We build handling equipment for battery and electronics plants and sell it through dealers, who install and service it. They need a floor-mounted SCARA robot arm for heavy grippers and module tools. We plan 2,000 a year.

1. Carry 20 kg, tool included, at 1,000 mm reach with a 420 mm vertical stroke, and press down with 250 N.
2. Bring the tool end from 300 mm above the mounting face to 50 mm below it, to within 300 mm of the first axis, and 120° to each side.
3. Turn the tool 300° each way, and a tool of 0.8 kg m² half round in 0.8 s.
4. With a light tool, reach 320°/s at the first axis, 500°/s at the second and 900 mm/s vertically.
5. Repeat a position within ±0.05 mm.
6. Survive emergency stops that put 300 N sideways on the tool end, at any height.
7. Hold the load when power fails. With the drives off, a fitter must be able to free it.
8. Stand on four M12 anchors, 200 x 200 mm. Our tools clamp on a 25 h7 shaft end, 30 mm long, with a 10 mm passage through it.
9. Run from our control cabinet: 230 V, 2.55 kW of motors in all.
10. Bring one 9-pin and one 15-pin D-sub, two 6 mm and two 4 mm air lines from the base to the outer arm.
11. Weigh at most 60 kg and stay under a 1,250 mm cell roof.
12. Work indoors, dry, to ISO 10218-1.
13. Allow routine service with hand tools, on its anchors, with the harness in place.
14. Cost at most €5,000 to build, without the cabinet.

We machine and assemble. We cut no gears, two fitters build each robot, and the tooling budget covers only one die for castings longer than 500 mm.

---

**What the loads ask**

The worst case is not the weight. It is a sideways 300 N on a fully lowered tool, far below whatever guides the shaft. That decides the shaft, its nut and the outer arm. Stretched out, the same force asks 300 N × 1.0 m = 300 N m of the first axis (J1) and 300 N × 0.45 m = 135 N m of the second (J2). Vertically, 20 kg and a shaft of about 2 kg weigh 218 N, and pressing takes 250 N.

**Dividing the reach**

The links are 550 and 450 mm. With two equal links, the payload's inertia about J2 would be 20 × 0.5² = 5.0 kg m²; at 450 mm it is 4.1. J2 folds to 152°, which brings the tool to 261 mm from J1.

The shaft tip is 352 mm above the floor when raised and 68 mm below it when lowered. A column 60 mm shorter would leave the raised tip at 292 mm, which misses the 300 mm asked.

**One shaft that lifts and turns**

A separate screw beside a splined shaft would need a yoke across both. A 20 mm steel screw, 600 mm long, would also add 1.5 kg at full reach. I use one 25 mm ball screw spline instead. A turning screw nut lifts it and a spline nut turns it. When the tool turns, the controller must turn the screw nut with it to hold the height.

The shaft's length adds up from its work: 43 mm for the tool end and lower limit ring, 4 mm clearance, 237 mm from the spline nut's lower face to the top of the buffer, 420 mm stroke, 16 mm clearance and a 10 mm upper ring. That makes 730 mm.

Lowered, the tip is 467 mm below the spline nut, so an emergency stop puts 300 × 0.467 = 140 N m on the nut. With its 12 mm bore and ball tracks the shaft has about 16,700 mm⁴, so it sees 140,000 × 12.5 / 16,700 = 105 MPa, leaving out its screw groove. The spline nut is 96 mm long and must be ordered for at least 250 N m static.

For daily work I allow the nut only 50 N m. That is 300 N down to 120 mm of stroke and 107 N fully lowered. The controller therefore slows a low, loaded tool.

**Four drives within 2.55 kW**

The motors are 1,000, 750, 400 and 400 W. Their reducers are bought, since we cut no gears.

- **J1:** a cycloidal unit, 81 to 1, rated 167 N m with a 412 N m peak, against 300 N m from the payload. The arms' own inertia comes on top, so the peak torque limits how hard a stretched arm can stop. At 360°/s its motor runs at 60 × 81 = 4,860 rpm. Two main bearing rows, 47 mm apart, carry the arm's overhang.
- **J2:** a strain wave unit, 50 to 1, rated 76 N m with a 216 N m peak, against 135 N m. Its crossed roller bearing carries the outer arm.
- **J3, the lift:** 1.27 N m × 50/30 × 2π / 0.025 m = 532 N, about 470 N after losses. At 1,010 mm/s the motor turns at 4,040 rpm.
- **J4, the tool's turn:** a hollow strain wave unit round the shaft, 30 to 1 behind a 30 to 50 belt, rated 27 N m. A 0.8 kg m² tool turns half round in 2√(π / 33.8) = 0.61 s, before the drive's own inertia.

Both wrist motors could stand beside the shaft. Belts let them stand 260 mm nearer J2, where they cost less inertia. The two drives share plate, pulleys, belt, tensioner and, but for J4's built-in brake, the motor, which helps the cost. One bored aluminium housing locates on the J4 reducer and takes the screw nut's plate, so both nuts share one axis.

**Holding the load**

The load asks 218 × 0.025 / 2π × 30/50 = 0.52 N m at the J3 motor. A spring-applied 1.5 N m brake holds nearly three times that. A button on the arm releases it with the drives off; the fitter must support the load. That leaves him one hand for 218 N, so the windings of J3 and J4 must stay shorted meanwhile, with or without mains. The load then sinks against both motors instead of dropping; how fast has to be measured.

The cabinet's 24 V is missing after a power failure, when a load or a trapped hand must still come free. Each robot therefore needs a release box, kept beside the cell and not in the model yet: a 24 V battery of 1 Ah and two plugs, which go into the base's inlets in place of the cabinet's. The power plug goes in first and bridges the phases of J3 and J4; the signal plug then feeds the button. Both brakes together draw 17 W / 24 V = 0.71 A, so a full battery lasts over an hour. It is tested at every service.

With the screw nut locked, the load tries to turn the shaft with 0.87 N m. Friction in J4's drive alone is too little for a hanging load, so J4's motor has a built-in holding brake of 1.3 N m, opened by the same button. Through 50 to 1 the load asks 0.87 / 50 = 0.02 N m of it. The brake makes the motor 30 mm longer, 122 mm in all, and it must be ordered no longer: it ends 82 + 122 = 204 mm above the arm's underside, about 4 mm below the inside of the main cover.

**Arms and base under one large die**

A cast inner arm would need a second long die. I make it from a 6063 extrusion, 714 mm long and 96 mm high, with 13 mm decks. The closed section has about 7.5 million mm⁴, so 20 kg at the tool lowers J2 by some 0.05 mm, leaving out its openings. Openings above J1 and below J2 give access to the reducer bolts.

The one long die goes to the outer arm, 595 mm long in A380. It has to be an open tub so that the drives can be lowered in. A lowered tool twists it with 300 × 0.558 = 167 N m, so crossed ribs run from wall to wall and a deck ties the J4 seat to the walls. Walls and posts have draft, and the seats are machined.

The column is also extruded, with screw bosses in its section. It stands on a 16 mm steel foot plate. The J1 flange is gravity cast in A356 and machined, and the cable bracket is die cast; both castings are shorter than 500 mm. At this volume the covers that carry nothing are moulded: ABS for the small ones, and PC-ABS V0 round the motors and wiring.

**Thirteen lines across two joints**

The harness has thirteen strands and measures about 30 mm across. Taking it through both joints would need two large hollow reducers and would push both motors off their axes. A 47 mm conduit arches over the inner arm instead, with a swivel on each axis. Its radius is half the inner link, and its top is at 800 + 275 + 23.5 = 1,099 mm.

The leads of J2, J3 and J4 end in M12 sockets on a sheet steel support. The brake's socket is coded so that no encoder plug fits it. D-subs and air unions sit on a panel in the base and another on the outer arm.

**Stops for slow hits**

Steel studs meet TPU pads at 132.3° on J1 and 152.2° on J2, just past the working ranges. The pads are for the drives' peak torque and a hit at teaching speed. They cannot absorb a full-speed run: J1 may then carry some 275 J, far more than a pad can take. The ranges therefore rely on two-channel safety limits in the cabinet. On the lift, clamped rings backed by snap rings do the same job.

**Building and servicing**

The order is foot, column, J1 drive, inner arm, outer arm, J2 drive, J4 and then J3. The J3 motor, belt and ball screw go in as one unit, with one hand on the motor and the other on the screw, so two fitters are enough. Wiring and covers follow.

The main cover has a rear notch open to its rim, so it comes off past the conduit. The belt tensioning screws lean 30°, so a straight driver clears the screw nut. J1's grease goes in under the upper access cover and out at the rear panel. The encoder cell sits behind two screws.

**Check against the brief**

- **Payload, reach, stroke, pressing:** met; 20 kg, 1,000 mm, 420 mm, and 470 N rated against 250 N.
- **Work space:** met; 352 mm above to 68 mm below the floor, 261 mm inner radius, ±132°. Directly behind the base, a lowered tool must be kept off the cabinet's plugs.
- **Tool turn:** met; ±360°, and 0.61 s by calculation. The 0.8 s allowed take only 0.8 × 4π / 0.8² = 15.7 N m, and the motor gives 1.27 × 50 = 63.5 N m before losses, so the rest is there for the drive's own inertia.
- **Speeds:** met with a light tool; 360°/s, 576°/s and 1,010 mm/s. Fully lowered, 20 kg is held to at most 107 / 20 = 5.35 m/s².
- **Repeatability:** to be tested. The shaft bends about 1 mm under 107 N when lowered, so settling matters. A gyroscope in the outer arm helps to damp it.
- **Emergency stop:** to be tested. With the force at the tip, the shaft sees 105 MPa and the spline nut 140 of the 250 N m asked of it; a tool that hangs lower adds to both. J4's reducer carries the nut, so its bearing must be ordered for this stop too, about 170 N m. The casting's stress has to be measured too.
- **Power failure:** holding is met by calculation; the brakes hold 0.52 N m at J3's motor with 1.5 N m, and 0.02 N m at J4's with 1.3 N m. With the drives off, the button is to free the load from the release box, with or without mains; that isn't shown until the box is designed. How fast the load then sinks is to be tested.
- **Anchors and tool end:** met; 200 x 200 mm, 25 h7 over 33 mm, 12 mm bore.
- **Supply and user lines:** met; 2.55 kW, and all six lines.
- **Mass and height:** the height is met, 1,099 of 1,250 mm. The mass isn't shown yet: 54.4 kg without cables leaves 5.6 kg for them, and their weight has to be added up before release.
- **Indoor use:** met; nothing is sealed for washing down.
- **ISO 10218-1:** to be tested with the cabinet, since the stops alone do not satisfy it.
- **Service:** met but for the belts; hand tools, with the harness in place. A new belt on either wrist drive means lifting out the J3 unit, for which the cell roof must be open; the buyer has to say whether it can be.
- **Cost:** not costed; quotes for the bought units and the castings have to be added up against the €5,000 before release. The extrusions, the single long die and the shared wrist parts serve it.

**Open points**

- The cabinet may feed the button only if it keeps the windings of J3 and J4 shorted meanwhile. The model doesn't have that, and the buyer has to confirm it. Until then this feed stays off and only the release box frees a load, which takes longer when a hand is trapped. No robot should be delivered without the box.
- The sinking speed with 20 kg must be known before delivery too.

design.py (build123d, millimetres) builds the pieces and their assembly, and ends with product, the parts list, where each made piece names the folder of its shop programs. Its other words: bodies: what moves as one, the first standing still; joins: how the copies of a body hold; joints: a tree, each at 0 in the pose drawn; flexible: thin and springy; couples: gears, screws, belts and cables; cables: drawn only; order: each copy with the way it comes from, and how far; show: about six seconds of the product at work; stands: false if it is held, hung or bolted down; mounted: what a wall, door or bench holds; yearly: how many are made in a year; spec: the ratings, loads, sizes and flows of such a product; drives: what moves each axis; tools: tool points with their payload; unit: two parts of one bought reducer or screw. Part 1 of 5:

FILE: design.py
"""Four-axis SCARA robot: 20 kg, 1000 mm reach, 420 mm stroke.

Pieces are drawn with +x toward the tool. The base is turned half round in the assembly.
"""

import functools
import math

from build123d import *


# Axes
LINK_1, LINK_2, STROKE = 550, 450, 420
J1_RANGE, J2_RANGE, J4_RANGE = 132, 152, 360
J1_RATIO, J2_RATIO, J4_RATIO, LEAD = 81, 50, 30, 25
LOWERED = 100  # the shaft below its highest place
SIDE_FORCE, SIDE_MOMENT = 300, 50  # the controller's limits: newtons at the tool, and N m on the spline nut
INNER_ARM_Z, OUTER_ARM_Z, RAISED_TIP_Z = 375, 490, 352

# Metric screws: pitch, clearance hole, socket head, key
PITCH = {3: 0.5, 4: 0.7, 5: 0.8, 6: 1, 8: 1.25, 10: 1.5, 12: 1.75}
CLEAR = {3: 3.4, 4: 4.5, 5: 5.5, 6: 6.6, 8: 9, 10: 11}
TAP_DRILL = {3: 2.5, 4: 3.3, 5: 4.2, 6: 5, 8: 6.8, 10: 8.5, 12: 10.2}
HEAD = {3: 5.5, 4: 7, 5: 8.5, 6: 10, 8: 13, 10: 16, 12: 18}
HEX_KEY = {3: 2.5, 4: 3, 5: 4, 6: 5, 8: 6, 10: 8, 12: 10}
BUTTON_HEAD = {3: (5.7, 1.65, 2), 4: (7.6, 2.2, 2.5)}  # across, high, key
LEAD_IN = 0.5  # chamfer of bores and spigots
PILOT_PLAY = 0.04  # off the diameter of a spigot that slides into its bore
DOWEL, DOWEL_DEPTH = 5, 7
DOWEL_FLOAT, DOWEL_PLAY = 1, 0.02  # where a pilot or a first dowel sets the place, the dowel that clocks lies in a slot, so much longer and wider than itself
CLINCH_HOLE, DSUB_HOLE = 5.4, 3.2  # in sheet: for an M4 clinch nut, for a D-sub's jack post
WASHERS = {5: (5.3, 10, 1), 8: (8.4, 15, 1.6), 10: (10.5, 20, 2)}  # bore, outside, thickness; they spread a bolt's load on aluminium

# Stop pads of J1 and J2, each in a dovetail, and the slots that a 4 mm gauge enters with both axes at zero
STOP_MOUTH, STOP_H, J1_STOP_X, J2_STOP_X = 22, 13, -87, 118
STOP_ROOT, STOP_DEPTH, STOP_PROUD, STOP_CORNER, STOP_WALL = 26, 10, 1.5, 3, 5
ZERO_W, ZERO_DEPTH, ZERO_Y = 4, 3, (72, 88)

# Foot plate: four M12 anchors on 200 x 200
FOOT_FRONT, FOOT_REAR, FOOT_W, FOOT_T, FOOT_CORNER = 118, -134, 230, 16, 10
ANCHOR_PITCH, ANCHOR_D, ANCHOR_CHAMFER, FOOT_EDGE = 200, 16, 2, 1
FOOT_PINS, FOOT_PIN_D = [(104, 78), (104, -78)], 8
FOOT_EARTH, FOOT_EARTH_THREAD = (-100, 0), 8
PORT_COUNTERBORE, PORT_SINK = 14, 9

# Column
COLUMN_H, COLUMN_HALF, COLUMN_REAR, COLUMN_FRONT = 338, 83, -131, 104
BEVEL_START, BEVEL_END, COLUMN_CORNER = 62, (99, 45), 3
COLUMN_WALL, COLUMN_REAR_WALL, PORT_BOSS, PORT_DEPTH = 6, 10, 16, 16
SIDE_PORTS = [(-119, 75), (-40, 75), (40, 75)]
FRONT_PORTS = [(91, 39), (91, -39)]
PORTS = [(x, side * y) for x, y in SIDE_PORTS for side in (1, -1)] + FRONT_PORTS
COLUMN_DOWELS = [(COLUMN_REAR + COLUMN_REAR_WALL / 2, y) for y in (55, -55)]

# Rear of the column: y across, then height above the floor
SHEET, SHEET_CORNER = 2, 4
REAR_PANEL, REAR_WINDOW, REAR_PANEL_Z, WINDOW_CORNER = (140, 238), (104, 218), 141, 9
REAR_SCREWS = [(y, REAR_PANEL_Z + z) for y in (-61, 61) for z in (-112, 0, 112)]
REAR_AIR_6, REAR_AIR_4 = [(-14, 65), (14, 65)], [(-14, 42), (14, 42)]
REAR_DSUB_15, REAR_DSUB_9 = (0, 107), (0, 86)
GREASE_OUTLETS, GREASE_NOSE, GREASE_TAIL = [(-39, 232), (39, 232)], 8, 22  # J1's drain, which is plugged, and the open end of its weep line
BATTERY_Z, BATTERY_COVER, BATTERY_WINDOW, BATTERY_SCREW = 190, (48, 112), (30, 84), 49
HOLDER, HOLDER_SCREW, CELL_D, CELL_L = (17, 58, 13), 34, 14.3, 50.3  # size AA
CABLE_WINDOW, CABLE_WINDOW_Z, CABLE_WINDOW_CORNER = (56, 26), 307, 5
BRACKET_SCREWS = [(-24, 286), (24, 286), (-6.5, 344), (6.5, 344)]

# J1 flange, from the underside of its plate
FLANGE_T, FLANGE_Z, FLANGE_COUNTERBORE, FLANGE_SINK = 17, FOOT_T + COLUMN_H, 16, 10
FLANGE_EDGE = 0.3  # chamfer round its top
J1_SEAT_Z, J1_POCKET_D, J1_PILOT_D, J1_PILOT_Z = 6, 146, 120, -10
CUP = [(75, 0), (73.5, -26), (65, -34), (64, -57)]  # outside of the cup: radius and height
CUP_ROOM, CUP_FLOOR_Z, CUP_FILLET = (58, 56.5), -45, 3
NECK, NECK_CORNER, NECK_ROOM, J1_MOTOR_Z = 84, 10, (33, 31), -90
SEAL_D, SEAL_OD, SEAL_W, SEAL_SHOULDER_D = 30, 47, 7, 40
J1_BOLT_CIRCLE, J1_BOLTS, J1_BOLT_DEPTH, J1_MOTOR_THREAD = 133, 16, 24, 15
GREASE_PLUG, GREASE_PITCH, GREASE_PLUG_L, DRAIN_PORT, FILL_PORT = 8, 1, 8, (0, 52), (-19, 0)  # DIN 906; the ports lie in the cup's floor and the inner arm's
WEEP_Z = -83  # a port in the neck's side lets out what passes the seal, before it reaches the motor
GREASE_TUBE, ELBOW_D, ELBOW_BORE, ELBOW_H, ELBOW_REACH, ELBOW_GAP = 8, 14, 5, 13, 23, 1  # push-in elbows in both ports; their taper threads stop short by the gap

# J1 reducer, from its seat
J1_CASE_D, J1_CASE_T, J1_OUTPUT_D, J1_OUTPUT_Z = 145, 14, 105, 18
J1_LENGTH, J1_BODY_D, J1_SINK = 65, 110, 6.2
J1_OUTPUT_CIRCLE, J1_OUTPUT_BOLTS, J1_OUTPUT_DOWEL = 80, 6, 8
J1_BEARING_BORE, J1_BEARING_OD, J1_BEARING_W, J1_BEARING_Z = 92, 104, 10, (-45, 2)
GEAR_D, GEAR_STEM, GEAR_TOP, GEAR_HUB_TOP, GEAR_FLATS = 20, 18, 113, 47, 15  # from the motor's face

# Servo motors: IEC flanges 70 on 90 and 50 on 70; keys to DIN 6885
FRAME_80 = dict(side=80, pilot=70, circle=90, screw=6, shaft=19, reach=35, key=6, key_l=14, sunk=3.5, hub_way=2.8)
FRAME_60 = dict(side=60, pilot=50, circle=70, screw=5, shaft=14, reach=30, key=5, key_l=20, sunk=3, hub_way=2.3)
J1_MOTOR_L, J2_MOTOR_L, WRIST_MOTOR_L, J4_BRAKE_L = 119, 97, 92, 30  # J4's motor is longer by its holding brake, which lies behind the outlets
J4_MOTOR_L = WRIST_MOTOR_L + J4_BRAKE_L
MOTOR_FLANGE_T, MOTOR_PILOT_H, ENCODER_L, KEY_END = 8, 3, 24, 2
OUTLET, OUTLET_Y = (10, 10, 16), 8
SHOULDER, HUB_COLLAR_W, HUB_COLLAR_H = 1.5, 1.25, 1  # a hub bears on the shaft's shoulder by a narrow collar, and so runs clear of the motor's face

# Bracket: x and height above the floor at each elbow, for the open rim, the start of the bevel and the back
BRACKET_RIM = [(52, 668), (-45, 668), (-174, 558), (-182, 326)]  # its back leans in 2 degrees, so that the folded arm meets its stop first
BRACKET_BEVEL = [(52, 646), (-39, 646), (-164, 538), (-164, 326)]
BRACKET_BACK = [(52, 606), (-23, 606), (-135, 520), (-135, 326)]
BRACKET_FLOOR = [(52, 610), (-24, 610), (-139, 522), (-139, 326)]
BRACKET_HALF, BRACKET_ROOM = (42, 41, 16), (35, 34.2, 13.5)
BRACKET_NOSE, NOSE_LEAN, NOSE_R, NOSE_BLEND, BRACKET_WALL = 44, 20, 130, 10, 4
BRACKET_FOOT = [(-180, 384), (-182, 326), (-152, 266), (COLUMN_REAR, 276), (COLUMN_REAR, 324)]  # its ledge follows the die's pull
FOOT_ROOM = [(-181, 379), (-183, 325), (-156, 272), (-139, 280), (-139, 327.5)]
BRACKET_PAD_TOP, BRACKET_DRAFT, LID_THREAD = 353, 3.2, 6
LID_H, LID_CROWN, LID_SCREW_Y, LID_SCREW_END, LID_GAP = 10, 4, 38.5, 6, 1
REAR_LID_H, REAR_LID_CROWN = 8, 4  # on the slope and the back
TOP_LID_SCREWS = [(x, y) for x in (-38, 29) for y in (-LID_SCREW_Y, LID_SCREW_Y)]
TOP_LID_BOSS, TOP_LID_WALL, TOP_LID_ROOM = 72, 3, 66
INLET_Y, INLET_L, INLET_SCREW_END, INLET_PLATE_W = 19, 30, 9, 100
INLET_FLANGE, INLET_FLANGE_T, INLET_PITCH, INLET_SHELL, INLET_TAIL = 31, 2.5, 24.6, 22, 8  # square flange of shell size 16

# Shallow moulded lids
TRAY_WALL, TRAY_DRAFT, TRAY_EDGE, TRAY_CORNER, TRAY_LEDGE = 2.5, 3, 1.5, 5, 3
TRAY_INSIDE, TRAY_LIP, LIP_T, LIP_PLAY, LIP_CORNER = 0.8, 3, 1.2, 0.6, 26

# Inner arm, from its underside on J1
BEAM_REAR, BEAM_FRONT, BEAM_H, BEAM_W, BEAM_BULGE, BEAM_CORNER = -81, 633, 96, 157, 3, 7
BEAM_DECK, BEAM_ROOM_W, BEAM_ROOM_CORNER = 13, 149, 8
CAP_H, CAP_CROWN, CAP_SCREWS = 9, 3, (142, 83)
ACCESS, ACCESS_H, ACCESS_CROWN, ACCESS_SCREWS, ACCESS_D = (156, 144), 9, 3, (142, 130), 116
J1_RECESS, GEAR_RECESS_D, GEAR_RECESS, GREASE_RECESS_D, GREASE_RECESS, J2_RECESS = 3, 24, 10, 50, 5, 2
CAP_THREAD, ACCESS_THREAD = 9, 7
J1_STUD, J2_STUDS, STUD_WASHER = (126.5, 0), [(LINK_1 - 123, 19), (LINK_1 - 123, -19)], 2.5

# Outer arm, from its underside on J2
ARM_REAR, REAR_FLAT, REAR_CORNER, ARM_HALF = -78, 42, (-73, 50), 79
NOSE_HALF, NOSE_CORNER, ARM_FRONT = 66, (508, 38), 517
BAND_H, BAND_DRAFT, ARM_WALL, ARM_DRAFT = 50, 2, 4, 1.5
NOSE_BOSS_D, NOSE_BOSS_H, NOSE_BORE = 90, 16, 71
KEEL_HALF, KEEL_H, KEEL_X, RAMP_X, RIB, RUNNER_H, RUNNER_END = 30, 13, (70, 146), (222, 262), 4.5, 4, 398
FINS, FIN_PITCH, FIN_X, FIN_W = 7, 10, 184, 62
PADS, PAD, PAD_H, PAD_SCREWS = [(377, 38), (377, -38)], (24, 10), 6, 13
SIDE_SCREWS_X, SIDE_SCREW_Z, LUG = (42, 232, 421), 68, (12, 6, 5.5)
DECK_Z, DECK_R, J2_POCKET_Z, J2_BORE, J2_RING_R, J2_FLANGE_Z = 20.5, 74.5, 15, 84, 47, 30
J2_SPOT_D, J2_SPOT_Z, J2_PIN_DEPTH = 11, 20, 5
J4_RING_R, J4_SEAT_Z, J4_PILOT_Z, NOSE_DECK_Z = 49.5, 11, 6.5, 6.5
POST_WALL, POST_DRAFT, POST_FOOT_DRAFT, BOSS_D, RIB_Z = 2, 0.55, 0.65, 11, 28
BRACES = [(101, 69, 47), (193, 60, 27), (287, 59, 47), (372, 56, 47)]  # x of the crossing, angle to the arm, height
BRACE_T, BRACE_DRAFT, BRACE_BOSS, PEDESTAL_DRAFT, PEDESTAL_Y, PEDESTAL_FRONT_W = 6.5, 1, 10, 0.8, (8, 59), 22  # at their roots
CORNER_CORES = [(62, 82), (98, 170), (190, 262), (278, 298)]  # angles round J2
J2_FLANGE_THREAD, NUT_COVER_THREAD, PAD_THREAD = 9.5, 8, 5
SUPPORT_POSTS = [(86, -36), (86, 0), (86, 36)]
BOARD, BOARD_T, BOARD_AT, BOARD_Z, BOARD_SCREWS = (56, 44), 1.6, (348, -15), 50, (48, 36)
BOARD_PLUG, BOARD_CORNER, PLUG_PITCH, PLUG_H = (-19, 0), 2, 2.5, 10  # XH

# J2 reducer, size 32, and its drive, in the outer arm's heights
J2_OUTER_D, J2_OUTER_Z, J2_SPLINE_D, J2_SPLINE_Z = 138, (-13, 11), 110, (-21, 9)
ROLLER_PLUG, ROLLER_PLUG_Z, ROLLER_PLUG_ANGLE, ROLLER_PLUG_SINK = 16, -3, 45, 1  # closes the hole that the crossed rollers go in by
J2_OUTER_CIRCLE, J2_SPLINE_CIRCLE, J2_BOLTS, J2_TEETH_D = 126, 100, 12, 81.3
J2_FLANGE_D, J2_FLANGE_T, J2_FLANGE_CIRCLE, J2_FLANGE_BORE, J2_SPIGOT_H = 112, 12, 100, 44, 7
O_RING, O_RING_CORD, O_GROOVE_W, O_GROOVE_D = 80, 2.5, 3.2, 80
LOCATING_D, LOCATING_H, SLIT = 38, 11, 1.5
WAVE_HUB_D, WAVE_CAM_Z, WAVE_FLOOR_Z, WAVE_SET_Z = 34, (-17, -5), 6, 20
END_PLATE_D, END_PLATE_T = 28, 4

# Belt drives of J3 and J4: HTD 5M, with teeth and grooves to ISO 13050
BELT_PITCH, BELT_TEETH, BELT_W, BELT_BACK, BELT_LAND, BELT_TOOTH = 5, 145, 12, 1.2, 0.57, (2.06, 1.49, 0.43)  # the tooth's height, radius and root radius
GROOVE_DEPTH, GROOVE_R, GROOVE_FLARE, GROOVE_TIP_R = 2.16, 1.56, 6, 0.48
MOTOR_TEETH, SHAFT_TEETH, PULLEY_FACE, PULLEY_LEAD_IN = 30, 50, 14, 1
PULLEY_L, PULLEY_HUB_D, PULLEY_FLANGE_D, PULLEY_FLANGE_T, PULLEY_PIN, PULLEY_PIN_DEPTH = 29, 26, 53, 2, 11.5, 8
PULLEY_SEAT_D, PULLEY_SEAT, PULLEY_BORE, PULLEY_CIRCLE, SHAFT_FLANGE_D = 42, 3, 28, 35.5, 84
RETAINER_T, RETAINER_PILOT, SQUARE, SQUARE_H, SQUARE_CORNER = 3, 1.5, 12, 17, 2
MOTOR_X, MOTOR_Y, J3_FACE_Z, J4_FACE_Z = 190, 33, 100, 82
PLATE_REAR, PLATE_FRONT, PLATE_W, PLATE_T, PLATE_CORNER, PLATE_BEVEL = -63, 72, 62, 8, 6, 7
PLATE_SLOTS, PLATE_SLOT_W, SLOT_TRAVEL, SLOT_WASHER = [(56, 5), (-50, 20), (-50, -20)], 5.8, 6, (5.3, 15, 1)
PLATE_GUIDES, GUIDE_W, GUIDE_DEPTH = [(56, -6), (-50, 0)], 5.1, 9
PLATE_TAPER_X, PLATE_TIP_W = 28, 30  # the plate narrows toward the tensioner, to clear the lugs of the cover
TENSIONER_X, TENSIONER, TENSIONER_T, TENSIONER_SCREWS, TENSIONING_L = 281, (34, 18, 24), 4, (12, 27), 50
TENSIONER_LEAN = 30  # its screw points up past the screw nut, where a straight driver reaches it
BRAKE_D, BRAKE_L, BRAKE_CIRCLE, BRAKE_HUB_D, BRAKE_DISC_T = 56, 27, 48, 22, 5
BRAKE_PLATE_T, BRAKE_PLATE_BORE, BRAKE_EAR = 4.5, 20, 14
STANDOFF_X, STANDOFF_L, STANDOFF_D, STANDOFF_SPIGOT, STANDOFF_SEAT = 35, 28.5, 12, (8, 1.5), 2

# J4 reducer, size 25, and ball screw spline, in the outer arm's heights
J4_FLANGE_D, J4_FLANGE_T, J4_BODY_D, J4_BODY_Z, J4_CIRCLE, J4_BOLTS = 115, 8, 90, (7, 46), 102, 12
J4_OUTPUT_D, J4_OUTPUT_Z, J4_INPUT_D, J4_INPUT_Z, J4_BORE = 64, -20, 35, 51, 29
SPLINE_D, SPLINE_L, SPLINE_BOTTOM, SPLINE_FLANGE_D, SPLINE_FLANGE_T, SPLINE_CIRCLE = 40, 96, -91, 62, 9, 51
HOUSING_H, HOUSING_FOOT, HOUSING_LEG_W, HOUSING_THREAD, HEAD_POCKET = 80, 12, 36, 10, (9.5, 5.5)
NUT_PLATE_T, NUT_PLATE_SPIGOT, NUT_PLATE_SINK = 7, 3, 2.5
NUT_RING_D, NUT_RING_Z, NUT_FLANGE_D, NUT_FLANGE_T, NUT_CIRCLE = 72, (88, 121), 92, 8, 81
NUT_D, NUT_RACE_D, NUT_Z = 47, 58, (79, 132)
BUFFER_D, BUFFER_BORE, BUFFER_H, BUFFER_SEAT, GLUE_PLAY = 42, 27, 16, 2, 0.2

# Shaft and its limit rings; the tool end is 25 h7
SHAFT_D, SHAFT_L, RING_D, RING_H, LOWER_RING_Z = 25, 730, 40, 10, 33
SHAFT_BORE = 12
SNAP_WIRE, SNAP_GAP, SNAP_GROOVE_R, SNAP_DEPTH, SNAP_PLAY = 2, 4, 1.1, 3, 0.05  # DIN 7993 A25, so deep under a limit ring's outer face
CLAMP_SCREW, CLAMP_HEAD_D = 4, 7.5
TRACK_R, TRACK_DEPTH, TRACK_ANGLES, TOOL_FLAT = 2, 1.2, (68, 112, 248, 292), (10, 20)

# Spline nut cover, down from the nose boss
NUT_COVER = [(45, 0), (43.5, -24), (27.5, -24), (26.5, -78)]
NUT_COVER_ROOT = 1.2  # radius at the root of its lower step
NUT_COVER_WALL, NUT_COVER_HOLE, NUT_COVER_CIRCLE, NUT_COVER_LEDGE, NUT_COVER_NOTCH = 2.2, 46, 80, 4, 8

# Main cover, in the outer arm's heights
COVER_WALL, COVER_DRAFT, SKIRT_Z, SKIRT_STEP, COVER_TOP = 3, 1.2, 86, 1.5, 274
COVER_INSIDE = COVER_WALL / 2  # radius of its inside corners
BACK_ROWS = [(-90, 240, 229), (0, 240, 228), (90, 238, 221), (160, 231, 211), (215, 223, 199), (300, 202, 177), (380, 180, 155),
             (440, 162, 139), (480, 147, 127), (502, 137, 116), (514, 122, 102), (520, 104, 90)]  # x, height of the crown, of the shoulder
BACK_FULLNESS = 2.6
HUMP_BASE_Z = 196
HUMP_BASE = [(223, 0), (218, 24), (198, 51), (100, 65.5), (-15, 74)]  # apex, front corner, side corner, flank, rear
HUMP_TOP = [(172, 0), (170, 20), (162, 46), (85, 64), (-15, 72.4)]
BROW_BASE, BROW_TOP, BROW_EDGE = [(229, 0), (226, 23), (204, 33)], [(178, 0), (176, 20), (154, 30)], 8  # the raised panel up the hump's front: apex, edge, root
HUMP_EDGE, WELL_D, WELL_Z, WELL_DRAFT, WELL_EDGE = 3, 63, 122, 2, 2
TOP_WINDOW = [(131, 42), (60, 47), (-32, 47), (-42, 27), (-90, 27)]
NOTCH_HALF, NOTCH_DEPTH = 25, 15  # at the rim: the cover comes off past the conduit
TOP_SCREWS = [(0, 59), (0, -59), (143, 22), (143, -22)]
BACK_SCREWS_Y, BACK_SCREWS_Z = 33, (105, 228)

# Cable support and user panel, in the outer arm's heights
PANEL_Z, BEND_R = 256, 2
PANEL_OUTLINE = [(152, 38), (80, 58), (20, 66), (-20, 66), (-58, 39.5)]
PANEL_LEG_HALF, PANEL_LEG_Z = PANEL_OUTLINE[-1][1], 47  # the leg closes the cover's notch
LAMP, BUTTON, USER_AIR_6, USER_AIR_4 = (52, 0), (38, -33), [(94, -11), (94, 11)], [(116, -11), (116, 11)]
USER_DSUB_15, USER_DSUB_9 = (102, 31), (102, -31)
SUPPORT_X, SUPPORT_W, SUPPORT_FOOT, EAR, EAR_Y, EAR_SCREW_X = 70, 122, 26, (19, 22), 33, 59
USER_GROMMETS, J2_GROMMET, GROMMET = [(22, 223), (-22, 223)], (0, 105), (35, 28, 42, 2.2)  # hole, bore, flange and its thickness
POWER_SOCKETS, SIGNAL_SOCKETS = [(-13, 162), (47, 190), (-47, 190)], [(13, 162), (23.5, 190), (-23.5, 190)]  # J2, J3, J4
BRAKE_SOCKET = (0, 190)  # 24 V for brake and gyroscope; coded B to IEC 61076-2-101, so that no encoder's plug fits it
EARTH_SCREW = (47, 150)
BRAKE_BOARD, BRAKE_BOARD_SCREWS, BRAKE_BOARD_AT, BOARD_STANDOFF = (60, 32), (52, 24), (-43, 142), (4.2, 8)  # upright behind the leg, on clinch standoffs
CONTROL_PLUG, COIL_PLUG, PANEL_PLUG = (-4, 8), (7, 5), (17, 6)  # place along that board and pins; no two fit each other
SOCKET_THREAD, SOCKET_TAIL, SOCKET_L, PLUG_L = 16, 12, 12, 33  # M12 connectors
DSUB_9, DSUB_15 = (25, 19.3, 22.2), (33.3, 27.5, 30.5)  # shells E and A to IEC 60807: screw pitch, length of the rear shell and of the cut-out for front mounting
DSUB_SHELL_W, DSUB_CUTOUT_W, DSUB_FLANK = 10.7, 13, 80
AIR_THREAD, AIR_TAIL, USER_AIR_H, REAR_AIR_H = 12, 16, 26, 15
LAMP_THREAD, LAMP_D, LAMP_H, LAMP_TAIL = 16, 24, 31, 24
LOCK_NUTS = {12: (1, 15, 2.5), 16: (1.5, 19, 2.8), 50: (1.5, 55, 5)}  # thread: pitch, across flats, height

# Conduit
CONDUIT_D, ARCH_Z, COLLAR_D, COLLAR_Z, FITTING_THREAD, FITTING_BORE = 47, 800, 58, (13, 42), 50, 38
STRAND_CIRCLES, INSERT_H, INSERT_SQUEEZE, INSERT_SLIT = (15, 26), 10, 1, 0.2

# Sizes that follow from those above
J1_SEAT = FLANGE_Z + J1_SEAT_Z
J2_MOTOR_Z = J2_FLANGE_Z + J2_FLANGE_T
SPLINE_TOP = SPLINE_BOTTOM + SPLINE_L
HOUSING_Z = J4_SEAT_Z + J4_FLANGE_T
NUT_PLATE_Z = HOUSING_Z + HOUSING_H
SHAFT_PULLEY_H = PULLEY_FLANGE_T + PULLEY_FACE
PULLEY_END = MOTOR_PILOT_H + PULLEY_L  # below the motor's face
TOP_LID_Z = BRACKET_RIM[0][1]
UP = (Align.CENTER, Align.CENTER, Align.MIN)
DOWN = (Align.CENTER, Align.CENTER, Align.MAX)
FLIP = Rot(180, 0, 0)


def tan(degrees):
    return math.tan(math.radians(degrees))


def circle_of(diameter, count, start=0, centre=(0, 0)):
    turns = [math.radians(start + 360 * k / count) for k in range(count)]
    return [(centre[0] + diameter / 2 * math.cos(a), centre[1] + diameter / 2 * math.sin(a)) for a in turns]


def corners_of(length, width, centre=(0, 0)):
    return [(centre[0] + x * length / 2, centre[1] + y * width / 2) for x, y in ((1, 1), (-1, 1), (-1, -1), (1, -1))]


def mirrored(half):
    """A whole outline from its +y half."""
    return list(half) + [(x, -y) for x, y in reversed(half) if y]


def on(points, z=0, up=True):
    """Locations at height z for holes from above, or from below."""
    return Locations(*[Pos(x, y, z) * (Rot() if up else FLIP) for x, y in points])


def drill_depth(size, depth):
    """The tap drill goes three pitches past the thread."""
    return depth + math.ceil(3 * PITCH[size])


def tapped(size, depth):
    Hole(size / 2, depth)
    Hole(TAP_DRILL[size] / 2, drill_depth(size, depth))


def seat(diameter, depth):
    """A bore with its lead-in."""
    Hole(diameter / 2, depth)
    Cone(diameter / 2 - LEAD_IN, diameter / 2 + LEAD_IN, 2 * LEAD_IN, align=DOWN, mode=Mode.SUBTRACT)


def dowel_slot(points, size, low, high, turn=0):
    """The slot for a dowel that clocks, from one height to another. It points at the pilot or the first dowel."""
    with BuildSketch(Plane.XY.offset(low)) as slot:
        with Locations(*points):
            SlotCenterToCenter(DOWEL_FLOAT, size + DOWEL_PLAY, rotation=turn)
    extrude(slot.sketch, amount=high - low, mode=Mode.SUBTRACT)


def half_section(points):
    with BuildSketch(Plane.XZ) as section:
        with BuildLine():
            Polyline(*points, close=True)
        make_face()
    return section.sketch


def turned(points, mode=Mode.ADD):
    revolve(half_section(points), Axis.Z, mode=mode)


def tube(outer, inner, low, high, mode=Mode.ADD):
    turned([(inner / 2, low), (outer / 2, low), (outer / 2, high), (inner / 2, high)], mode)


def pitch_radius(teeth):
    return teeth * BELT_PITCH / (2 * math.pi)


def tip_radius(teeth):
    return round(pitch_radius(teeth) - BELT_LAND, 2)


# Hole patterns that two pieces share
J1_BOLT_HOLES = circle_of(J1_BOLT_CIRCLE, J1_BOLTS, 180 / J1_BOLTS)
J1_OUTPUT_HOLES = circle_of(J1_OUTPUT_CIRCLE, J1_OUTPUT_BOLTS, 30)
J1_OUTPUT_PIN = [(J1_OUTPUT_CIRCLE / 2, 0)]
J2_OUTER_HOLES = circle_of(J2_OUTER_CIRCLE, J2_BOLTS, 15)
J2_SPLINE_HOLES = circle_of(J2_SPLINE_CIRCLE, J2_BOLTS, 15)
J2_OUTER_PIN, J2_SPLINE_PIN = [(J2_OUTER_CIRCLE / 2, 0)], [(J2_SPLINE_CIRCLE / 2, 0)]
J2_FLANGE_HOLES = circle_of(J2_FLANGE_CIRCLE, 8, 22.5)
J4_HOLES = circle_of(J4_CIRCLE, J4_BOLTS)
LEG_HOLES = J4_HOLES[2::4]
HOUSING_HOLES = [hole for hole in J4_HOLES if hole not in LEG_HOLES]
NUT_HOLES = circle_of(NUT_CIRCLE, 6, 30)
SPLINE_HOLES = circle_of(SPLINE_CIRCLE, 4, 45)
NUT_COVER_HOLES = circle_of(NUT_COVER_CIRCLE, 3)
PULLEY_HOLES = circle_of(PULLEY_CIRCLE, 6)
PULLEY_PINS = [(0, PULLEY_PIN), (0, -PULLEY_PIN)]
BRAKE_HOLES = circle_of(BRAKE_CIRCLE, 3, 90)
STANDOFFS = [(STANDOFF_X, 0), (-STANDOFF_X, 0)]
BOARD_HOLES, BRAKE_BOARD_HOLES = corners_of(*BOARD_SCREWS), corners_of(*BRAKE_BOARD_SCREWS)
BOARD_POSTS = corners_of(*BRAKE_BOARD_SCREWS[::-1], BRAKE_BOARD_AT)
PAD_HOLES = [(x + dx * PAD_SCREWS / 2, y) for x, y in PADS for dx in (-1, 1)]
EAR_HOLES = [(EAR_SCREW_X, EAR_Y), (EAR_SCREW_X, -EAR_Y)]
INNER_RING, OUTER_RING = circle_of(STRAND_CIRCLES[0], 6), circle_of(STRAND_CIRCLES[1], 6, 30)  # places in the harness, round its middle strand
WRIST_DRIVES = [(1, J3_FACE_Z), (-1, J4_FACE_Z)]  # side of the arm, height of the motor's face


def motor_holes(frame):
    return circle_of(frame["circle"], 4, 45)


def plate_posts(side, face_z, slots=PLATE_SLOTS):
    """Where a motor plate is screwed down or guided, and the height of its underside."""
    return [(MOTOR_X + x, side * MOTOR_Y + y) for x, y in slots], face_z - PLATE_T


def tensioner_posts(side, face_z):
    return [(TENSIONER_X + x, side * MOTOR_Y) for x in TENSIONER_SCREWS], face_z - PLATE_T


def pedestal_walls(side):
    """The walls that a motor plate and its tensioner lie on, each from end to end: rear, front and spine."""
    (front, _), (rear, _), y = *PLATE_GUIDES, side * MOTOR_Y
    return [[(MOTOR_X + rear, side * end) for end in PEDESTAL_Y], [(MOTOR_X + front, y + k * PEDESTAL_FRONT_W / 2) for k in (-1, 1)],
            [(MOTOR_X + front, y), (TENSIONER_X + TENSIONER_SCREWS[1], y)]]


def arm_posts():
    """The outer arm's posts: places, height, thread and its depth."""
    return [*[(*plate_posts(*drive), 5, 11) for drive in WRIST_DRIVES], *[(*tensioner_posts(*drive), 4, 10) for drive in WRIST_DRIVES],
            (SUPPORT_POSTS, BAND_H, 4, 12), (corners_of(*BOARD_SCREWS, BOARD_AT), BOARD_Z, 3, 6)]


def guide_posts():
    """The posts of the dowels that guide the motor plates, in the same form."""
    return [(*plate_posts(*drive, PLATE_GUIDES), DOWEL, GUIDE_DEPTH) for drive in WRIST_DRIVES]


def stop_places(x, half, z):
    """The two stop pads of an axis: the middle of each pocket's mouth, with y pointing out."""
    return [Pos(x, side * half, z) * Rot(0, 0, 90 - 90 * side) for side in (1, -1)]


J1_STOPS, J2_STOPS = stop_places(J1_STOP_X, COLUMN_HALF, FLANGE_T - STOP_H), stop_places(J2_STOP_X, KEEL_HALF, -STOP_H)


def dovetail(out):
    """A stop pad's outline with sharp corners, run on so far past its pocket's mouth."""
    mouth = STOP_MOUTH / 2 - out * (STOP_ROOT - STOP_MOUTH) / 2 / STOP_DEPTH
    return [(mouth, out), (-mouth, out), (-STOP_ROOT / 2, -STOP_DEPTH), (STOP_ROOT / 2, -STOP_DEPTH)]


def stop_pocket(out=2):
    with BuildSketch() as pocket:
        Polygon(*dovetail(out), align=None)
        fillet(pocket.vertices().group_by(Axis.Y)[0], STOP_CORNER)
    return pocket.sketch


def stop_pad_section():
    with BuildSketch() as section:
        Polygon(*dovetail(STOP_PROUD), align=None)
        chamfer(section.vertices().group_by(Axis.Y)[0], STOP_CORNER)
    return section.sketch


def make_stop_pad():
    with BuildPart() as pad:
        extrude(stop_pad_section(), amount=STOP_H)
    return pad.part


def zero_slot(x, z, up):
    """A mastering slot that runs out at the side, in a face at height z that looks up or down."""
    with BuildSketch(Plane.XY.offset(z)) as slot:
        with Locations((x, sum(ZERO_Y) / 2)):
            SlotCenterToCenter(ZERO_Y[1] - ZERO_Y[0], ZERO_W, rotation=90)
    extrude(slot.sketch, amount=-ZERO_DEPTH if up else ZERO_DEPTH, mode=Mode.SUBTRACT)


def dsub_holes(shell, centre):
    return [(centre[0] + k * shell[0] / 2, centre[1]) for k in (-1, 1)]


# Base

def foot_outline():
    with BuildSketch() as outline:
        with Locations(((FOOT_FRONT + FOOT_REAR) / 2, 0)):
            Rectangle(FOOT_FRONT - FOOT_REAR, FOOT_W)
        chamfer(outline.vertices(), FOOT_CORNER)
    return outline.sketch


def make_foot_plate():
    with BuildPart() as plate:
        extrude(foot_outline(), amount=FOOT_T)
        chamfer(plate.edges().group_by(Axis.Z)[-1], FOOT_EDGE)
        with on(corners_of(ANCHOR_PITCH, ANCHOR_PITCH), FOOT_T):
            CounterSinkHole(ANCHOR_D / 2, ANCHOR_D / 2 + ANCHOR_CHAMFER, counter_sink_angle=90)
        with on(FOOT_PINS, FOOT_T):
            Hole(FOOT_PIN_D / 2)
        with on(COLUMN_DOWELS, FOOT_T):
            Hole(DOWEL / 2, DOWEL_DEPTH)
        with on([FOOT_EARTH], FOOT_T):
            tapped(4, FOOT_EARTH_THREAD)
        with on(PORTS, 0, up=False):
            CounterBoreHole(CLEAR[8] / 2, PORT_COUNTERBORE / 2, PORT_SINK)
    return plate.part


def column_outline():
    with BuildSketch() as outline:
        with BuildLine():
            half = [BEVEL_END, (BEVEL_START, COLUMN_HALF), (COLUMN_REAR, COLUMN_HALF)]
            Polyline(*mirrored(half))
            ThreePointArc((BEVEL_END[0], -BEVEL_END[1]), (COLUMN_FRONT, 0), BEVEL_END)
        make_face()
        fillet(outline.vertices(), COLUMN_CORNER)
    return outline.sketch


def column_section():
    with BuildSketch() as room:
        add(column_outline())
        offset(amount=-COLUMN_WALL, kind=Kind.INTERSECTION)
        with Locations((COLUMN_REAR, 0)):
            Rectangle(2 * COLUMN_REAR_WALL, 2 * COLUMN_HALF, mode=Mode.SUBTRACT)
        with Locations(*PORTS):
            Circle(PORT_BOSS / 2, mode=Mode.SUBTRACT)
        fillet(room.vertices(), COLUMN_CORNER)
    with BuildSketch() as section:
        add(column_outline())
        add(room.sketch, mode=Mode.SUBTRACT)
    return section.sketch


def rear_face(floor=0):
    """The column's rear face, seen from behind, with its origin on the floor."""
    return Plane((COLUMN_REAR, 0, floor), x_dir=(0, -1, 0), z_dir=(-1, 0, 0))


def make_column():
    rear = rear_face(-FOOT_T)
    with BuildPart() as column:
        extrude(column_section(), amount=COLUMN_H)
        for z, up in ((COLUMN_H, True), (0, False)):
            with on(PORTS, z, up):
                tapped(8, PORT_DEPTH)
            with on(COLUMN_DOWELS if up else COLUMN_DOWELS[:1], z, up):
                Hole(DOWEL / 2, DOWEL_DEPTH + 1)
        dowel_slot(COLUMN_DOWELS[1:], DOWEL, 0, DOWEL_DEPTH + 1, turn=90)
        with BuildSketch(rear):
            with Locations((0, REAR_PANEL_Z)):
                RectangleRounded(*REAR_WINDOW, WINDOW_CORNER)
            with Locations((0, CABLE_WINDOW_Z)):
                RectangleRounded(*CABLE_WINDOW, CABLE_WINDOW_CORNER)
            with Locations(*REAR_SCREWS):
                Circle(4 / 2)
            with Locations(*BRACKET_SCREWS):
                Circle(5 / 2)
        extrude(amount=-COLUMN_REAR_WALL, mode=Mode.SUBTRACT)
    return column.part


def j1_cup_room():
    with BuildPart() as room:
        turned([(0, 0), (CUP_ROOM[0], 0), (CUP_ROOM[1], CUP_FLOOR_Z), (0, CUP_FLOOR_Z)])
        fillet(room.edges().sort_by(Axis.Z)[0], CUP_FILLET)
    return room.part


def j1_cup():
    """What stays as cast of the J1 flange: the cup round the reducer and the neck that the motor hangs on."""
    with BuildPart() as cup:
        turned([(0, 0), *CUP, (0, CUP[-1][1])])
        fillet(cup.edges().filter_by(GeomType.CIRCLE).sort_by(Axis.Z)[:-1], CUP_FILLET)
        with BuildSketch(Plane.XY.offset(CUP[-1][1])):
            RectangleRounded(NECK, NECK, NECK_CORNER)
        extrude(amount=J1_MOTOR_Z - CUP[-1][1], taper=2)
        fillet(cup.edges(Select.LAST).group_by(Axis.Z)[-1], CUP_FILLET)
        turned([(0, J1_MOTOR_Z), (NECK_ROOM[0], J1_MOTOR_Z), (NECK_ROOM[1], CUP[-1][1]), (0, CUP[-1][1])], Mode.SUBTRACT)
        add(j1_cup_room(), mode=Mode.SUBTRACT)
    return cup.part


DRAIN_HOLE = Plane((*DRAIN_PORT, CUP[-1][1]), x_dir=(-1, 0, 0), z_dir=(0, 0, -1)).location
WEEP_HOLE = Plane((0, -NECK / 2, WEEP_Z), x_dir=(-1, 0, 0), z_dir=(0, -1, 0)).location
GREASE_WALL = CUP_FLOOR_Z - CUP[-1][1]


def flange_notches():
    """The counterbores along the sides open outward."""
    with BuildSketch() as notches:
        with Locations(*[(x, math.copysign(abs(y) + FLANGE_COUNTERBORE / 2, y)) for x, y in PORTS[:-2]]):
            Rectangle(FLANGE_COUNTERBORE, FLANGE_COUNTERBORE)
        with Locations(*PORTS[:-2]):
            Circle(FLANGE_COUNTERBORE / 2)
    return notches.sketch


def make_j1_flange():
    with BuildPart() as flange:
        extrude(column_outline(), amount=FLANGE_T)
        add(j1_cup())
        with Locations((0, 0, FLANGE_T)):
            seat(J1_POCKET_D, FLANGE_T - J1_SEAT_Z)
        with Locations((0, 0, J1_SEAT_Z)):
            seat(J1_PILOT_D, J1_SEAT_Z - J1_PILOT_Z)
        with Locations((0, 0, CUP_FLOOR_Z)):
            seat(SEAL_OD, SEAL_W)
            Hole(SEAL_SHOULDER_D / 2, CUP_FLOOR_Z - CUP[-1][1])
        with on([(0, 0)], J1_MOTOR_Z, up=False):
            seat(FRAME_80["pilot"], MOTOR_PILOT_H + 1)
        with on(J1_BOLT_HOLES, J1_SEAT_Z):
            tapped(6, J1_BOLT_DEPTH)
        with on(motor_holes(FRAME_80), J1_MOTOR_Z, up=False):
            tapped(6, J1_MOTOR_THREAD)
        with Locations(DRAIN_HOLE, WEEP_HOLE):
            Cylinder(GREASE_PLUG / 2, GREASE_WALL + 2 * GREASE_PITCH, align=DOWN, mode=Mode.SUBTRACT)
        with on(PORTS, FLANGE_T):
            CounterBoreHole(CLEAR[8] / 2, FLANGE_COUNTERBORE / 2, FLANGE_SINK)
        with BuildSketch(Plane.XY.offset(FLANGE_T)):
            add(flange_notches())
        extrude(amount=-FLANGE_SINK, mode=Mode.SUBTRACT)
        chamfer(flange.faces().sort_by(Axis.Z)[-1].outer_wire().edges(), FLANGE_EDGE)
        with BuildSketch(*J1_STOPS):
            add(stop_pocket())
        extrude(amount=STOP_H, mode=Mode.SUBTRACT)
        zero_slot(0, FLANGE_T, up=True)
        with on(COLUMN_DOWELS[:1], 0, up=False):
            Hole(DOWEL / 2, DOWEL_DEPTH + 1)
        dowel_slot(COLUMN_DOWELS[1:], DOWEL, 0, DOWEL_DEPTH + 1, turn=90)
    return flange.part


def dsub_outline(length, width, radius):
    with BuildSketch() as outline:
        Trapezoid(length, width, DSUB_FLANK)
        fillet(outline.vertices(), radius)
    return outline.sketch


def dsub_cutout(shell, centre):
    outline = dsub_outline(shell[2], DSUB_CUTOUT_W, 2)
    with Locations(centre):
        add(outline, mode=Mode.SUBTRACT)


def round_holes(points, diameter):
    with Locations(*points):
        Circle(diameter / 2, mode=Mode.SUBTRACT)


REAR_DSUB_HOLES = dsub_holes(DSUB_9, REAR_DSUB_9) + dsub_holes(DSUB_15, REAR_DSUB_15)
BATTERY_HOLES = [(0, -BATTERY_SCREW), (0, BATTERY_SCREW)]
HOLDER_HOLES = [(0, -HOLDER_SCREW), (0, HOLDER_SCREW)]


def make_rear_panel():
    with BuildPart() as panel:
        with BuildSketch():
            with Locations((0, REAR_PANEL_Z)):
                RectangleRounded(*REAR_PANEL, SHEET_CORNER)
            with Locations((0, BATTERY_Z)):
                RectangleRounded(*BATTERY_WINDOW, SHEET_CORNER, mode=Mode.SUBTRACT)
                round_holes(BATTERY_HOLES, CLINCH_HOLE)
            round_holes(REAR_SCREWS, CLEAR[4])
            round_holes(REAR_AIR_6 + REAR_AIR_4 + GREASE_OUTLETS, AIR_THREAD + 0.4)
            dsub_cutout(DSUB_9, REAR_DSUB_9)
            dsub_cutout(DSUB_15, REAR_DSUB_15)
            round_holes(REAR_DSUB_HOLES, DSUB_HOLE)
        extrude(amount=SHEET)
    return panel.part


def make_battery_cover():
    with BuildPart() as cover:
        with BuildSketch():
            RectangleRounded(*BATTERY_COVER, SHEET_CORNER)
            round_holes(BATTERY_HOLES, CLEAR[4])
            round_holes(HOLDER_HOLES, CLEAR[3])
        extrude(amount=SHEET)
    return cover.part


# Bracket and its lids

def rim_face(start, end):
    """The open side of the bracket between two elbows: x runs down the bracket, z points out."""
    a, b = Vector(start[0], 0, start[1]), Vector(end[0], 0, end[1])
    along = (b - a).normalized()
    return Plane((a + b) / 2, x_dir=along, z_dir=(along.Z, 0, -along.X)), (b - a).length


SLOPE_FACE, SLOPE_L = rim_face(*BRACKET_RIM[1:3])
BACK_FACE, BACK_L = rim_face(*BRACKET_RIM[2:4])
INLET_FACE, INLET_FACE_L = rim_face(*BRACKET_FOOT[1:3])
INLETS = [(0, INLET_Y), (0, -INLET_Y)]
INLET_SCREWS = [hole for inlet in INLETS for hole in corners_of(INLET_PITCH, INLET_PITCH, inlet)]
INLET_HOLES = corners_of(INLET_FACE_L - 2 * INLET_SCREW_END, 2 * LID_SCREW_Y - 2)
INLET_EARTH = (-22, 0)


def lid_holes(length):
    return corners_of(length - LID_GAP - 2 * LID_SCREW_END, 2 * LID_SCREW_Y)


def bracket_channel(rim, back, halves, wall):
    """The bevelled channel through its elbows, closed in front by a leaning, crowned nose that lies so far in."""
    sections = []
    for elbow in zip(rim, BRACKET_BEVEL, back):
        side = [(x, y, z) for (x, z), y in zip(elbow, halves)]
        sections.append(Wire.make_polygon(side + [(x, -y, z) for x, y, z in reversed(side)]))
    with BuildPart() as channel:
        add(Solid.make_loft(sections, ruled=True))
        with BuildSketch(Plane((BRACKET_NOSE, 0, TOP_LID_Z), x_dir=(1, 0, -tan(NOSE_LEAN)), z_dir=(tan(NOSE_LEAN), 0, 1))):
            Rectangle(80, 100)
            with Locations((-NOSE_R, 0)):
                Circle(NOSE_R - wall, mode=Mode.SUBTRACT)
        extrude(amount=80, both=True, mode=Mode.SUBTRACT)
        fillet(channel.edges(Select.LAST).filter_by(lambda e: abs(e.center().Y) < 1).sort_by(Axis.Z)[0], NOSE_BLEND - wall)
    return channel.part


def bracket_foot(profile, half):
    """The foot that carries the cabinet's connectors; it narrows toward the column."""
    x = BRACKET_RIM[-1][0]
    with BuildPart() as foot:
        with BuildSketch(Plane.XZ):
            Polygon(*profile, align=None)
        extrude(amount=50, both=True)
        with BuildSketch(Plane.XY.offset(250)):
            Polygon(*mirrored([(x + run, half - run * tan(BRACKET_DRAFT)) for run in (60, -10)]), align=None)
        extrude(amount=150, mode=Mode.INTERSECT)
    return foot.part


@functools.cache
def bracket_skin():
    (x0, _), (x1, low) = BRACKET_BACK[-1], BRACKET_FOOT[-1]
    with BuildPart() as skin:
        add(bracket_channel(BRACKET_RIM, BRACKET_BACK, BRACKET_HALF, 0))
        add(bracket_foot(BRACKET_FOOT, BRACKET_HALF[0] - 0.3))
        with BuildSketch(Plane.YZ.offset(x0)):  # pad against the column
            with Locations((0, (low + BRACKET_PAD_TOP) / 2)):
                Rectangle(2 * BRACKET_HALF[2] - 2, BRACKET_PAD_TOP - low + 10)
        extrude(amount=x1 - x0, taper=BRACKET_DRAFT)
        with BuildSketch(Plane.XZ):  # its top slopes with the die's pull
            Polygon((x1, BRACKET_PAD_TOP - 2), (x1 + 5, BRACKET_PAD_TOP + 9), (x0, BRACKET_PAD_TOP + 9), (x0, BRACKET_PAD_TOP + 3), align=None)
        extrude(amount=BRACKET_HALF[2], both=True, mode=Mode.SUBTRACT)
    return skin.part


@functools.cache
def bracket_room():
    past = [(x + dx, z + dz) for (x, z), (dx, dz) in zip(BRACKET_RIM, ((0, 1), (-0.4, 1), (-1, 0.4), (-1, 0)))]
    with BuildPart() as room:
        add(bracket_channel(past, BRACKET_FLOOR, BRACKET_ROOM, BRACKET_WALL))
        add(bracket_foot(FOOT_ROOM, BRACKET_ROOM[0] - 0.3))
    return room.part


def bracket_threads():
    """Each face of the rim, with the places of its M3 threads."""
    return [(Plane.XY.offset(TOP_LID_Z), TOP_LID_SCREWS), (SLOPE_FACE, lid_holes(SLOPE_L)), (BACK_FACE, lid_holes(BACK_L)), (INLET_FACE, INLET_HOLES)]


def make_bracket():
    with BuildPart() as bracket:
        add(bracket_skin())
        add(bracket_room(), mode=Mode.SUBTRACT)
        with BuildSketch(rear_face()):
            with Locations((0, CABLE_WINDOW_Z)):
                RectangleRounded(*CABLE_WINDOW, CABLE_WINDOW_CORNER)
            with Locations(*BRACKET_SCREWS):
                Circle(CLEAR[5] / 2)
        extrude(amount=COLUMN_REAR - BRACKET_FLOOR[-1][0], mode=Mode.SUBTRACT)
        for face, holes in bracket_threads():
            with Locations(*[face.location * Pos(*hole) for hole in holes]):
                tapped(3, LID_THREAD)
    return bracket.part


def crown_of(height, rise, half, both_ways):
    """A dome, or a barrel along x, that falls by rise at half from the middle."""
    radius = (half ** 2 + rise ** 2) / (2 * rise)
    with BuildPart() as crown:
        with Locations((0, 0, height - radius)):
            Sphere(radius, rotation=(0, 90, 0)) if both_ways else Cylinder(radius, 400, rotation=(0, 90, 0))
    return crown.part


def tray(outline, height, rise, half, both_ways, screws, size, wall=TRAY_WALL):
    """Skin and room of a shallow crowned lid whose screws sit in notches at its corners."""
    bodies = []
    for inset in (0, wall):
        with BuildPart() as body:
            with BuildSketch():
                add(outline)
                if inset:
                    offset(amount=-inset)
            extrude(amount=height + 1, taper=TRAY_DRAFT)
            add(crown_of(height - inset, rise, half, both_ways), mode=Mode.INTERSECT)
            fillet([e for e in body.edges() if min(v.Z for v in e.vertices()) > 0.5 and e.length > 1], TRAY_INSIDE if inset else TRAY_EDGE)
            reach = size + 0.4 + inset
            for x, y in screws:
                with BuildSketch(Plane.XY.offset(height + 1 if inset else TRAY_LEDGE)):
                    with Locations((x + math.copysign(20 - reach, x), y + math.copysign(20 - reach, y))):
                        RectangleRounded(40, 40, reach)
                extrude(amount=-height - 2 if inset else height, taper=TRAY_DRAFT if inset else -TRAY_DRAFT, mode=Mode.SUBTRACT)
            if not inset:
                with on(screws, TRAY_LEDGE):
                    Hole(CLEAR[size] / 2)
        bodies.append(body.part)
    return bodies


def hollowed(skin, room, lip=None):
    with BuildPart() as lid:
        add(skin)
        add(room, mode=Mode.SUBTRACT)
        if lip:
            add(lip)
    return lid.part


def rounded_rectangle(length, width, radius):
    with BuildSketch() as outline:
        RectangleRounded(length, width, radius)
    return outline.sketch


def bracket_lid_bodies(length):
    outline = rounded_rectangle(length - LID_GAP, 2 * BRACKET_HALF[0], TRAY_CORNER - 1)
    return tray(outline, REAR_LID_H, REAR_LID_CROWN, BRACKET_HALF[0], False, lid_holes(length), 3)

def make_slope_lid():
    return hollowed(*bracket_lid_bodies(SLOPE_L))


def make_back_lid():
    return hollowed(*bracket_lid_bodies(BACK_L))


def top_lid_bodies():
    half, rear = BRACKET_HALF[0], BRACKET_RIM[1][0] + LID_GAP / 2
    corner = BRACKET_NOSE - NOSE_R + math.sqrt(NOSE_R ** 2 - half ** 2)
    with BuildSketch() as outline:
        with BuildLine():
            Polyline(*mirrored([(corner, half), (rear, half)]))
            ThreePointArc((corner, -half), (BRACKET_NOSE, 0), (corner, half))
        make_face()
        fillet(outline.vertices(), TRAY_CORNER - 1)
    shell, hollow = tray(outline.sketch, LID_H - 0.5, LID_CROWN - 0.5, half, False, TOP_LID_SCREWS, 3, TOP_LID_WALL)
    with BuildPart() as skin:
        add(shell)
        Cone(TOP_LID_BOSS / 2 + 0.5, TOP_LID_BOSS / 2, LID_H, align=UP)
        Cone(FITTING_THREAD / 2, FITTING_THREAD / 2 + 0.6, LID_H, align=UP, mode=Mode.SUBTRACT)
    with BuildPart() as room:
        add(hollow)
        Cone(TOP_LID_ROOM / 2 + 0.5, TOP_LID_ROOM / 2, LID_H - TOP_LID_WALL, align=UP)
    return skin.part, room.part


def make_top_lid():
    return hollowed(*top_lid_bodies())


def make_connector_plate():
    with BuildPart() as plate:
        with BuildSketch():
            RectangleRounded(INLET_FACE_L - LID_GAP, INLET_PLATE_W, SHEET_CORNER)
            round_holes(INLET_HOLES, CLEAR[3])
            round_holes(INLETS, INLET_SHELL + 0.6)
            round_holes(INLET_SCREWS, 3)
            round_holes([INLET_EARTH], 4)
        extrude(amount=SHEET)
    return plate.part


# Inner arm

def beam_outline():
    x, y = BEAM_W / 2, BEAM_H / 2
    with BuildSketch() as outline:
        with BuildLine():
            Line((x, y), (-x, y))
            ThreePointArc((-x, y), (-x - BEAM_BULGE, 0), (-x, -y))
            Line((-x, -y), (x, -y))
            ThreePointArc((x, -y), (x + BEAM_BULGE, 0), (x, y))
        make_face()
        fillet(outline.vertices(), BEAM_CORNER)
    return outline.sketch


def beam_section():
    with BuildSketch() as section:
        add(beam_outline())
        RectangleRounded(BEAM_ROOM_W, BEAM_H - 2 * BEAM_DECK, BEAM_ROOM_CORNER, mode=Mode.SUBTRACT)
    return section.sketch


BEAM_ENDS = [Plane((BEAM_REAR, 0, BEAM_H / 2), x_dir=(0, -1, 0), z_dir=(-1, 0, 0)), Plane((BEAM_FRONT, 0, BEAM_H / 2), x_dir=(0, 1, 0), z_dir=(1, 0, 0))]
BEAM_J2_HOLES, BEAM_J2_PIN = [[(LINK_1 + x, y) for x, y in holes] for holes in (J2_SPLINE_HOLES, J2_SPLINE_PIN)]


def make_inner_arm():
    with BuildPart() as beam:
        with BuildSketch(BEAM_ENDS[0]):
            add(beam_section())
        extrude(amount=BEAM_REAR - BEAM_FRONT)
        with Locations(*[end.location * Pos(*hole) for end in BEAM_ENDS for hole in corners_of(*CAP_SCREWS)]):
            tapped(4, CAP_THREAD)
        for x, z, up in ((0, BEAM_H, True), (LINK_1, 0, False)):  # access to the reducers' bolts
            with on([(x, 0)], z, up):
                seat(ACCESS_D, BEAM_DECK)
            with on(corners_of(*ACCESS_SCREWS, (x, 0)), z, up):
                tapped(4, ACCESS_THREAD)
        with on([(0, 0)], 0, up=False):
            seat(J1_OUTPUT_D, J1_RECESS)
            Hole(GREASE_RECESS_D / 2, GREASE_RECESS)
            Hole(GEAR_RECESS_D / 2, GEAR_RECESS)
        with on([FILL_PORT], 0, up=False):
            Hole(GREASE_PLUG / 2, BEAM_DECK)
        with on(J1_OUTPUT_HOLES, 0, up=False):
            Hole(CLEAR[10] / 2, BEAM_DECK)
        dowel_slot(J1_OUTPUT_PIN, J1_OUTPUT_DOWEL, 0, BEAM_DECK)
        with on([J1_STUD], 0, up=False):
            Hole(12 / 2, BEAM_DECK)
        with on([(LINK_1, 0)], BEAM_H):
            seat(J2_SPLINE_D, J2_RECESS)
        with on(BEAM_J2_HOLES, BEAM_H):
            Hole(CLEAR[5] / 2, BEAM_DECK)
        dowel_slot(BEAM_J2_PIN, DOWEL, BEAM_H - BEAM_DECK, BEAM_H)
        with on(J2_STUDS, BEAM_H):
            Hole(12 / 2, BEAM_DECK)
        zero_slot(0, 0, up=False)
        zero_slot(LINK_1, BEAM_H, up=True)
    return beam.part


def end_cap_bodies():
    crown = (CAP_CROWN, BEAM_W / 2, True)
    with BuildPart() as lip:  # reaches into the beam and centres the cap
        for inset, draft, mode in ((LIP_PLAY, -1, Mode.ADD), (LIP_PLAY + LIP_T, 1, Mode.SUBTRACT)):
            with BuildSketch(Plane.XY.offset(-TRAY_LIP)):
                RectangleRounded(BEAM_ROOM_W - 2 * inset, BEAM_H - 2 * BEAM_DECK - 2 * inset, LIP_CORNER - inset)
            extrude(amount=CAP_H + TRAY_LIP, taper=draft, mode=mode)
        add(crown_of(CAP_H - TRAY_WALL / 2, *crown), mode=Mode.INTERSECT)
    return *tray(beam_outline(), CAP_H, *crown, corners_of(*CAP_SCREWS), 4), lip.part


def make_end_cap():
    return hollowed(*end_cap_bodies())


def access_cover_bodies():
    r, top = ACCESS_D / 2 - LIP_PLAY, ACCESS_H - TRAY_WALL
    with BuildPart() as lip:  # reaches into the opening and centres the cover
        turned([(r - LIP_T, -TRAY_LIP), (r, -TRAY_LIP), (r + 0.2, top), (r - LIP_T - 0.2, top)])
    outline = rounded_rectangle(*ACCESS, BEAM_CORNER)
    return *tray(outline, ACCESS_H, ACCESS_CROWN, math.hypot(*ACCESS) / 2, True, corners_of(*ACCESS_SCREWS), 4), lip.part


def make_access_cover():
    return hollowed(*access_cover_bodies())


# Outer arm

def arm_plan(inset, z):
    """The outline of the outer arm and its cover, drawn in by inset."""
    flank = Vector(LINK_2, NOSE_HALF - ARM_HALF).normalized()
    with BuildSketch(Plane.XY.offset(z)) as plan:
        with BuildLine():
            for side in (1, -1):
                rear, shaft = (0, side * ARM_HALF), (LINK_2, side * NOSE_HALF)
                corner = (REAR_CORNER[0], side * REAR_CORNER[1])
                Line((ARM_REAR, side * REAR_FLAT), corner)
                TangentArc(rear, corner, tangent=(-flank.X, -side * flank.Y))
                Line(rear, shaft)
                TangentArc(shaft, (NOSE_CORNER[0], side * NOSE_CORNER[1]), tangent=(flank.X, side * flank.Y))
            Line((ARM_REAR, REAR_FLAT), (ARM_REAR, -REAR_FLAT))
            ThreePointArc(NOSE_CORNER, (ARM_FRONT, 0), (NOSE_CORNER[0], -NOSE_CORNER[1]))
        make_face()
        if inset:
            offset(amount=-inset, kind=Kind.INTERSECTION)
    return plan.sketch


def side_faces():
    """Where the cover's six side screws stand: on the inside of its skirt, z pointing out."""
    taper = (ARM_HALF - NOSE_HALF) / LINK_2
    inset = (COVER_WALL + (SIDE_SCREW_Z - BAND_H) * tan(COVER_DRAFT)) * math.hypot(1, taper)
    return [Plane((x, side * (ARM_HALF - x * taper - inset), SIDE_SCREW_Z), x_dir=(-side, taper, 0),
                  z_dir=(taper, side, tan(COVER_DRAFT) * math.hypot(1, taper))) for side in (1, -1) for x in SIDE_SCREWS_X]


def rib(start, end, low, high, thick=RIB, draft=ARM_DRAFT):
    """A drafted rib from one place to another; it is so thick at its root, low."""
    run = Vector(end) - Vector(start)
    with BuildSketch(Plane.XY.offset(low)) as root:
        with Locations((Vector(start) + Vector(end)) / 2):
            SlotCenterToCenter(run.length, thick, rotation=math.degrees(math.atan2(run.Y, run.X)))
    extrude(root.sketch, amount=high - low, taper=draft)
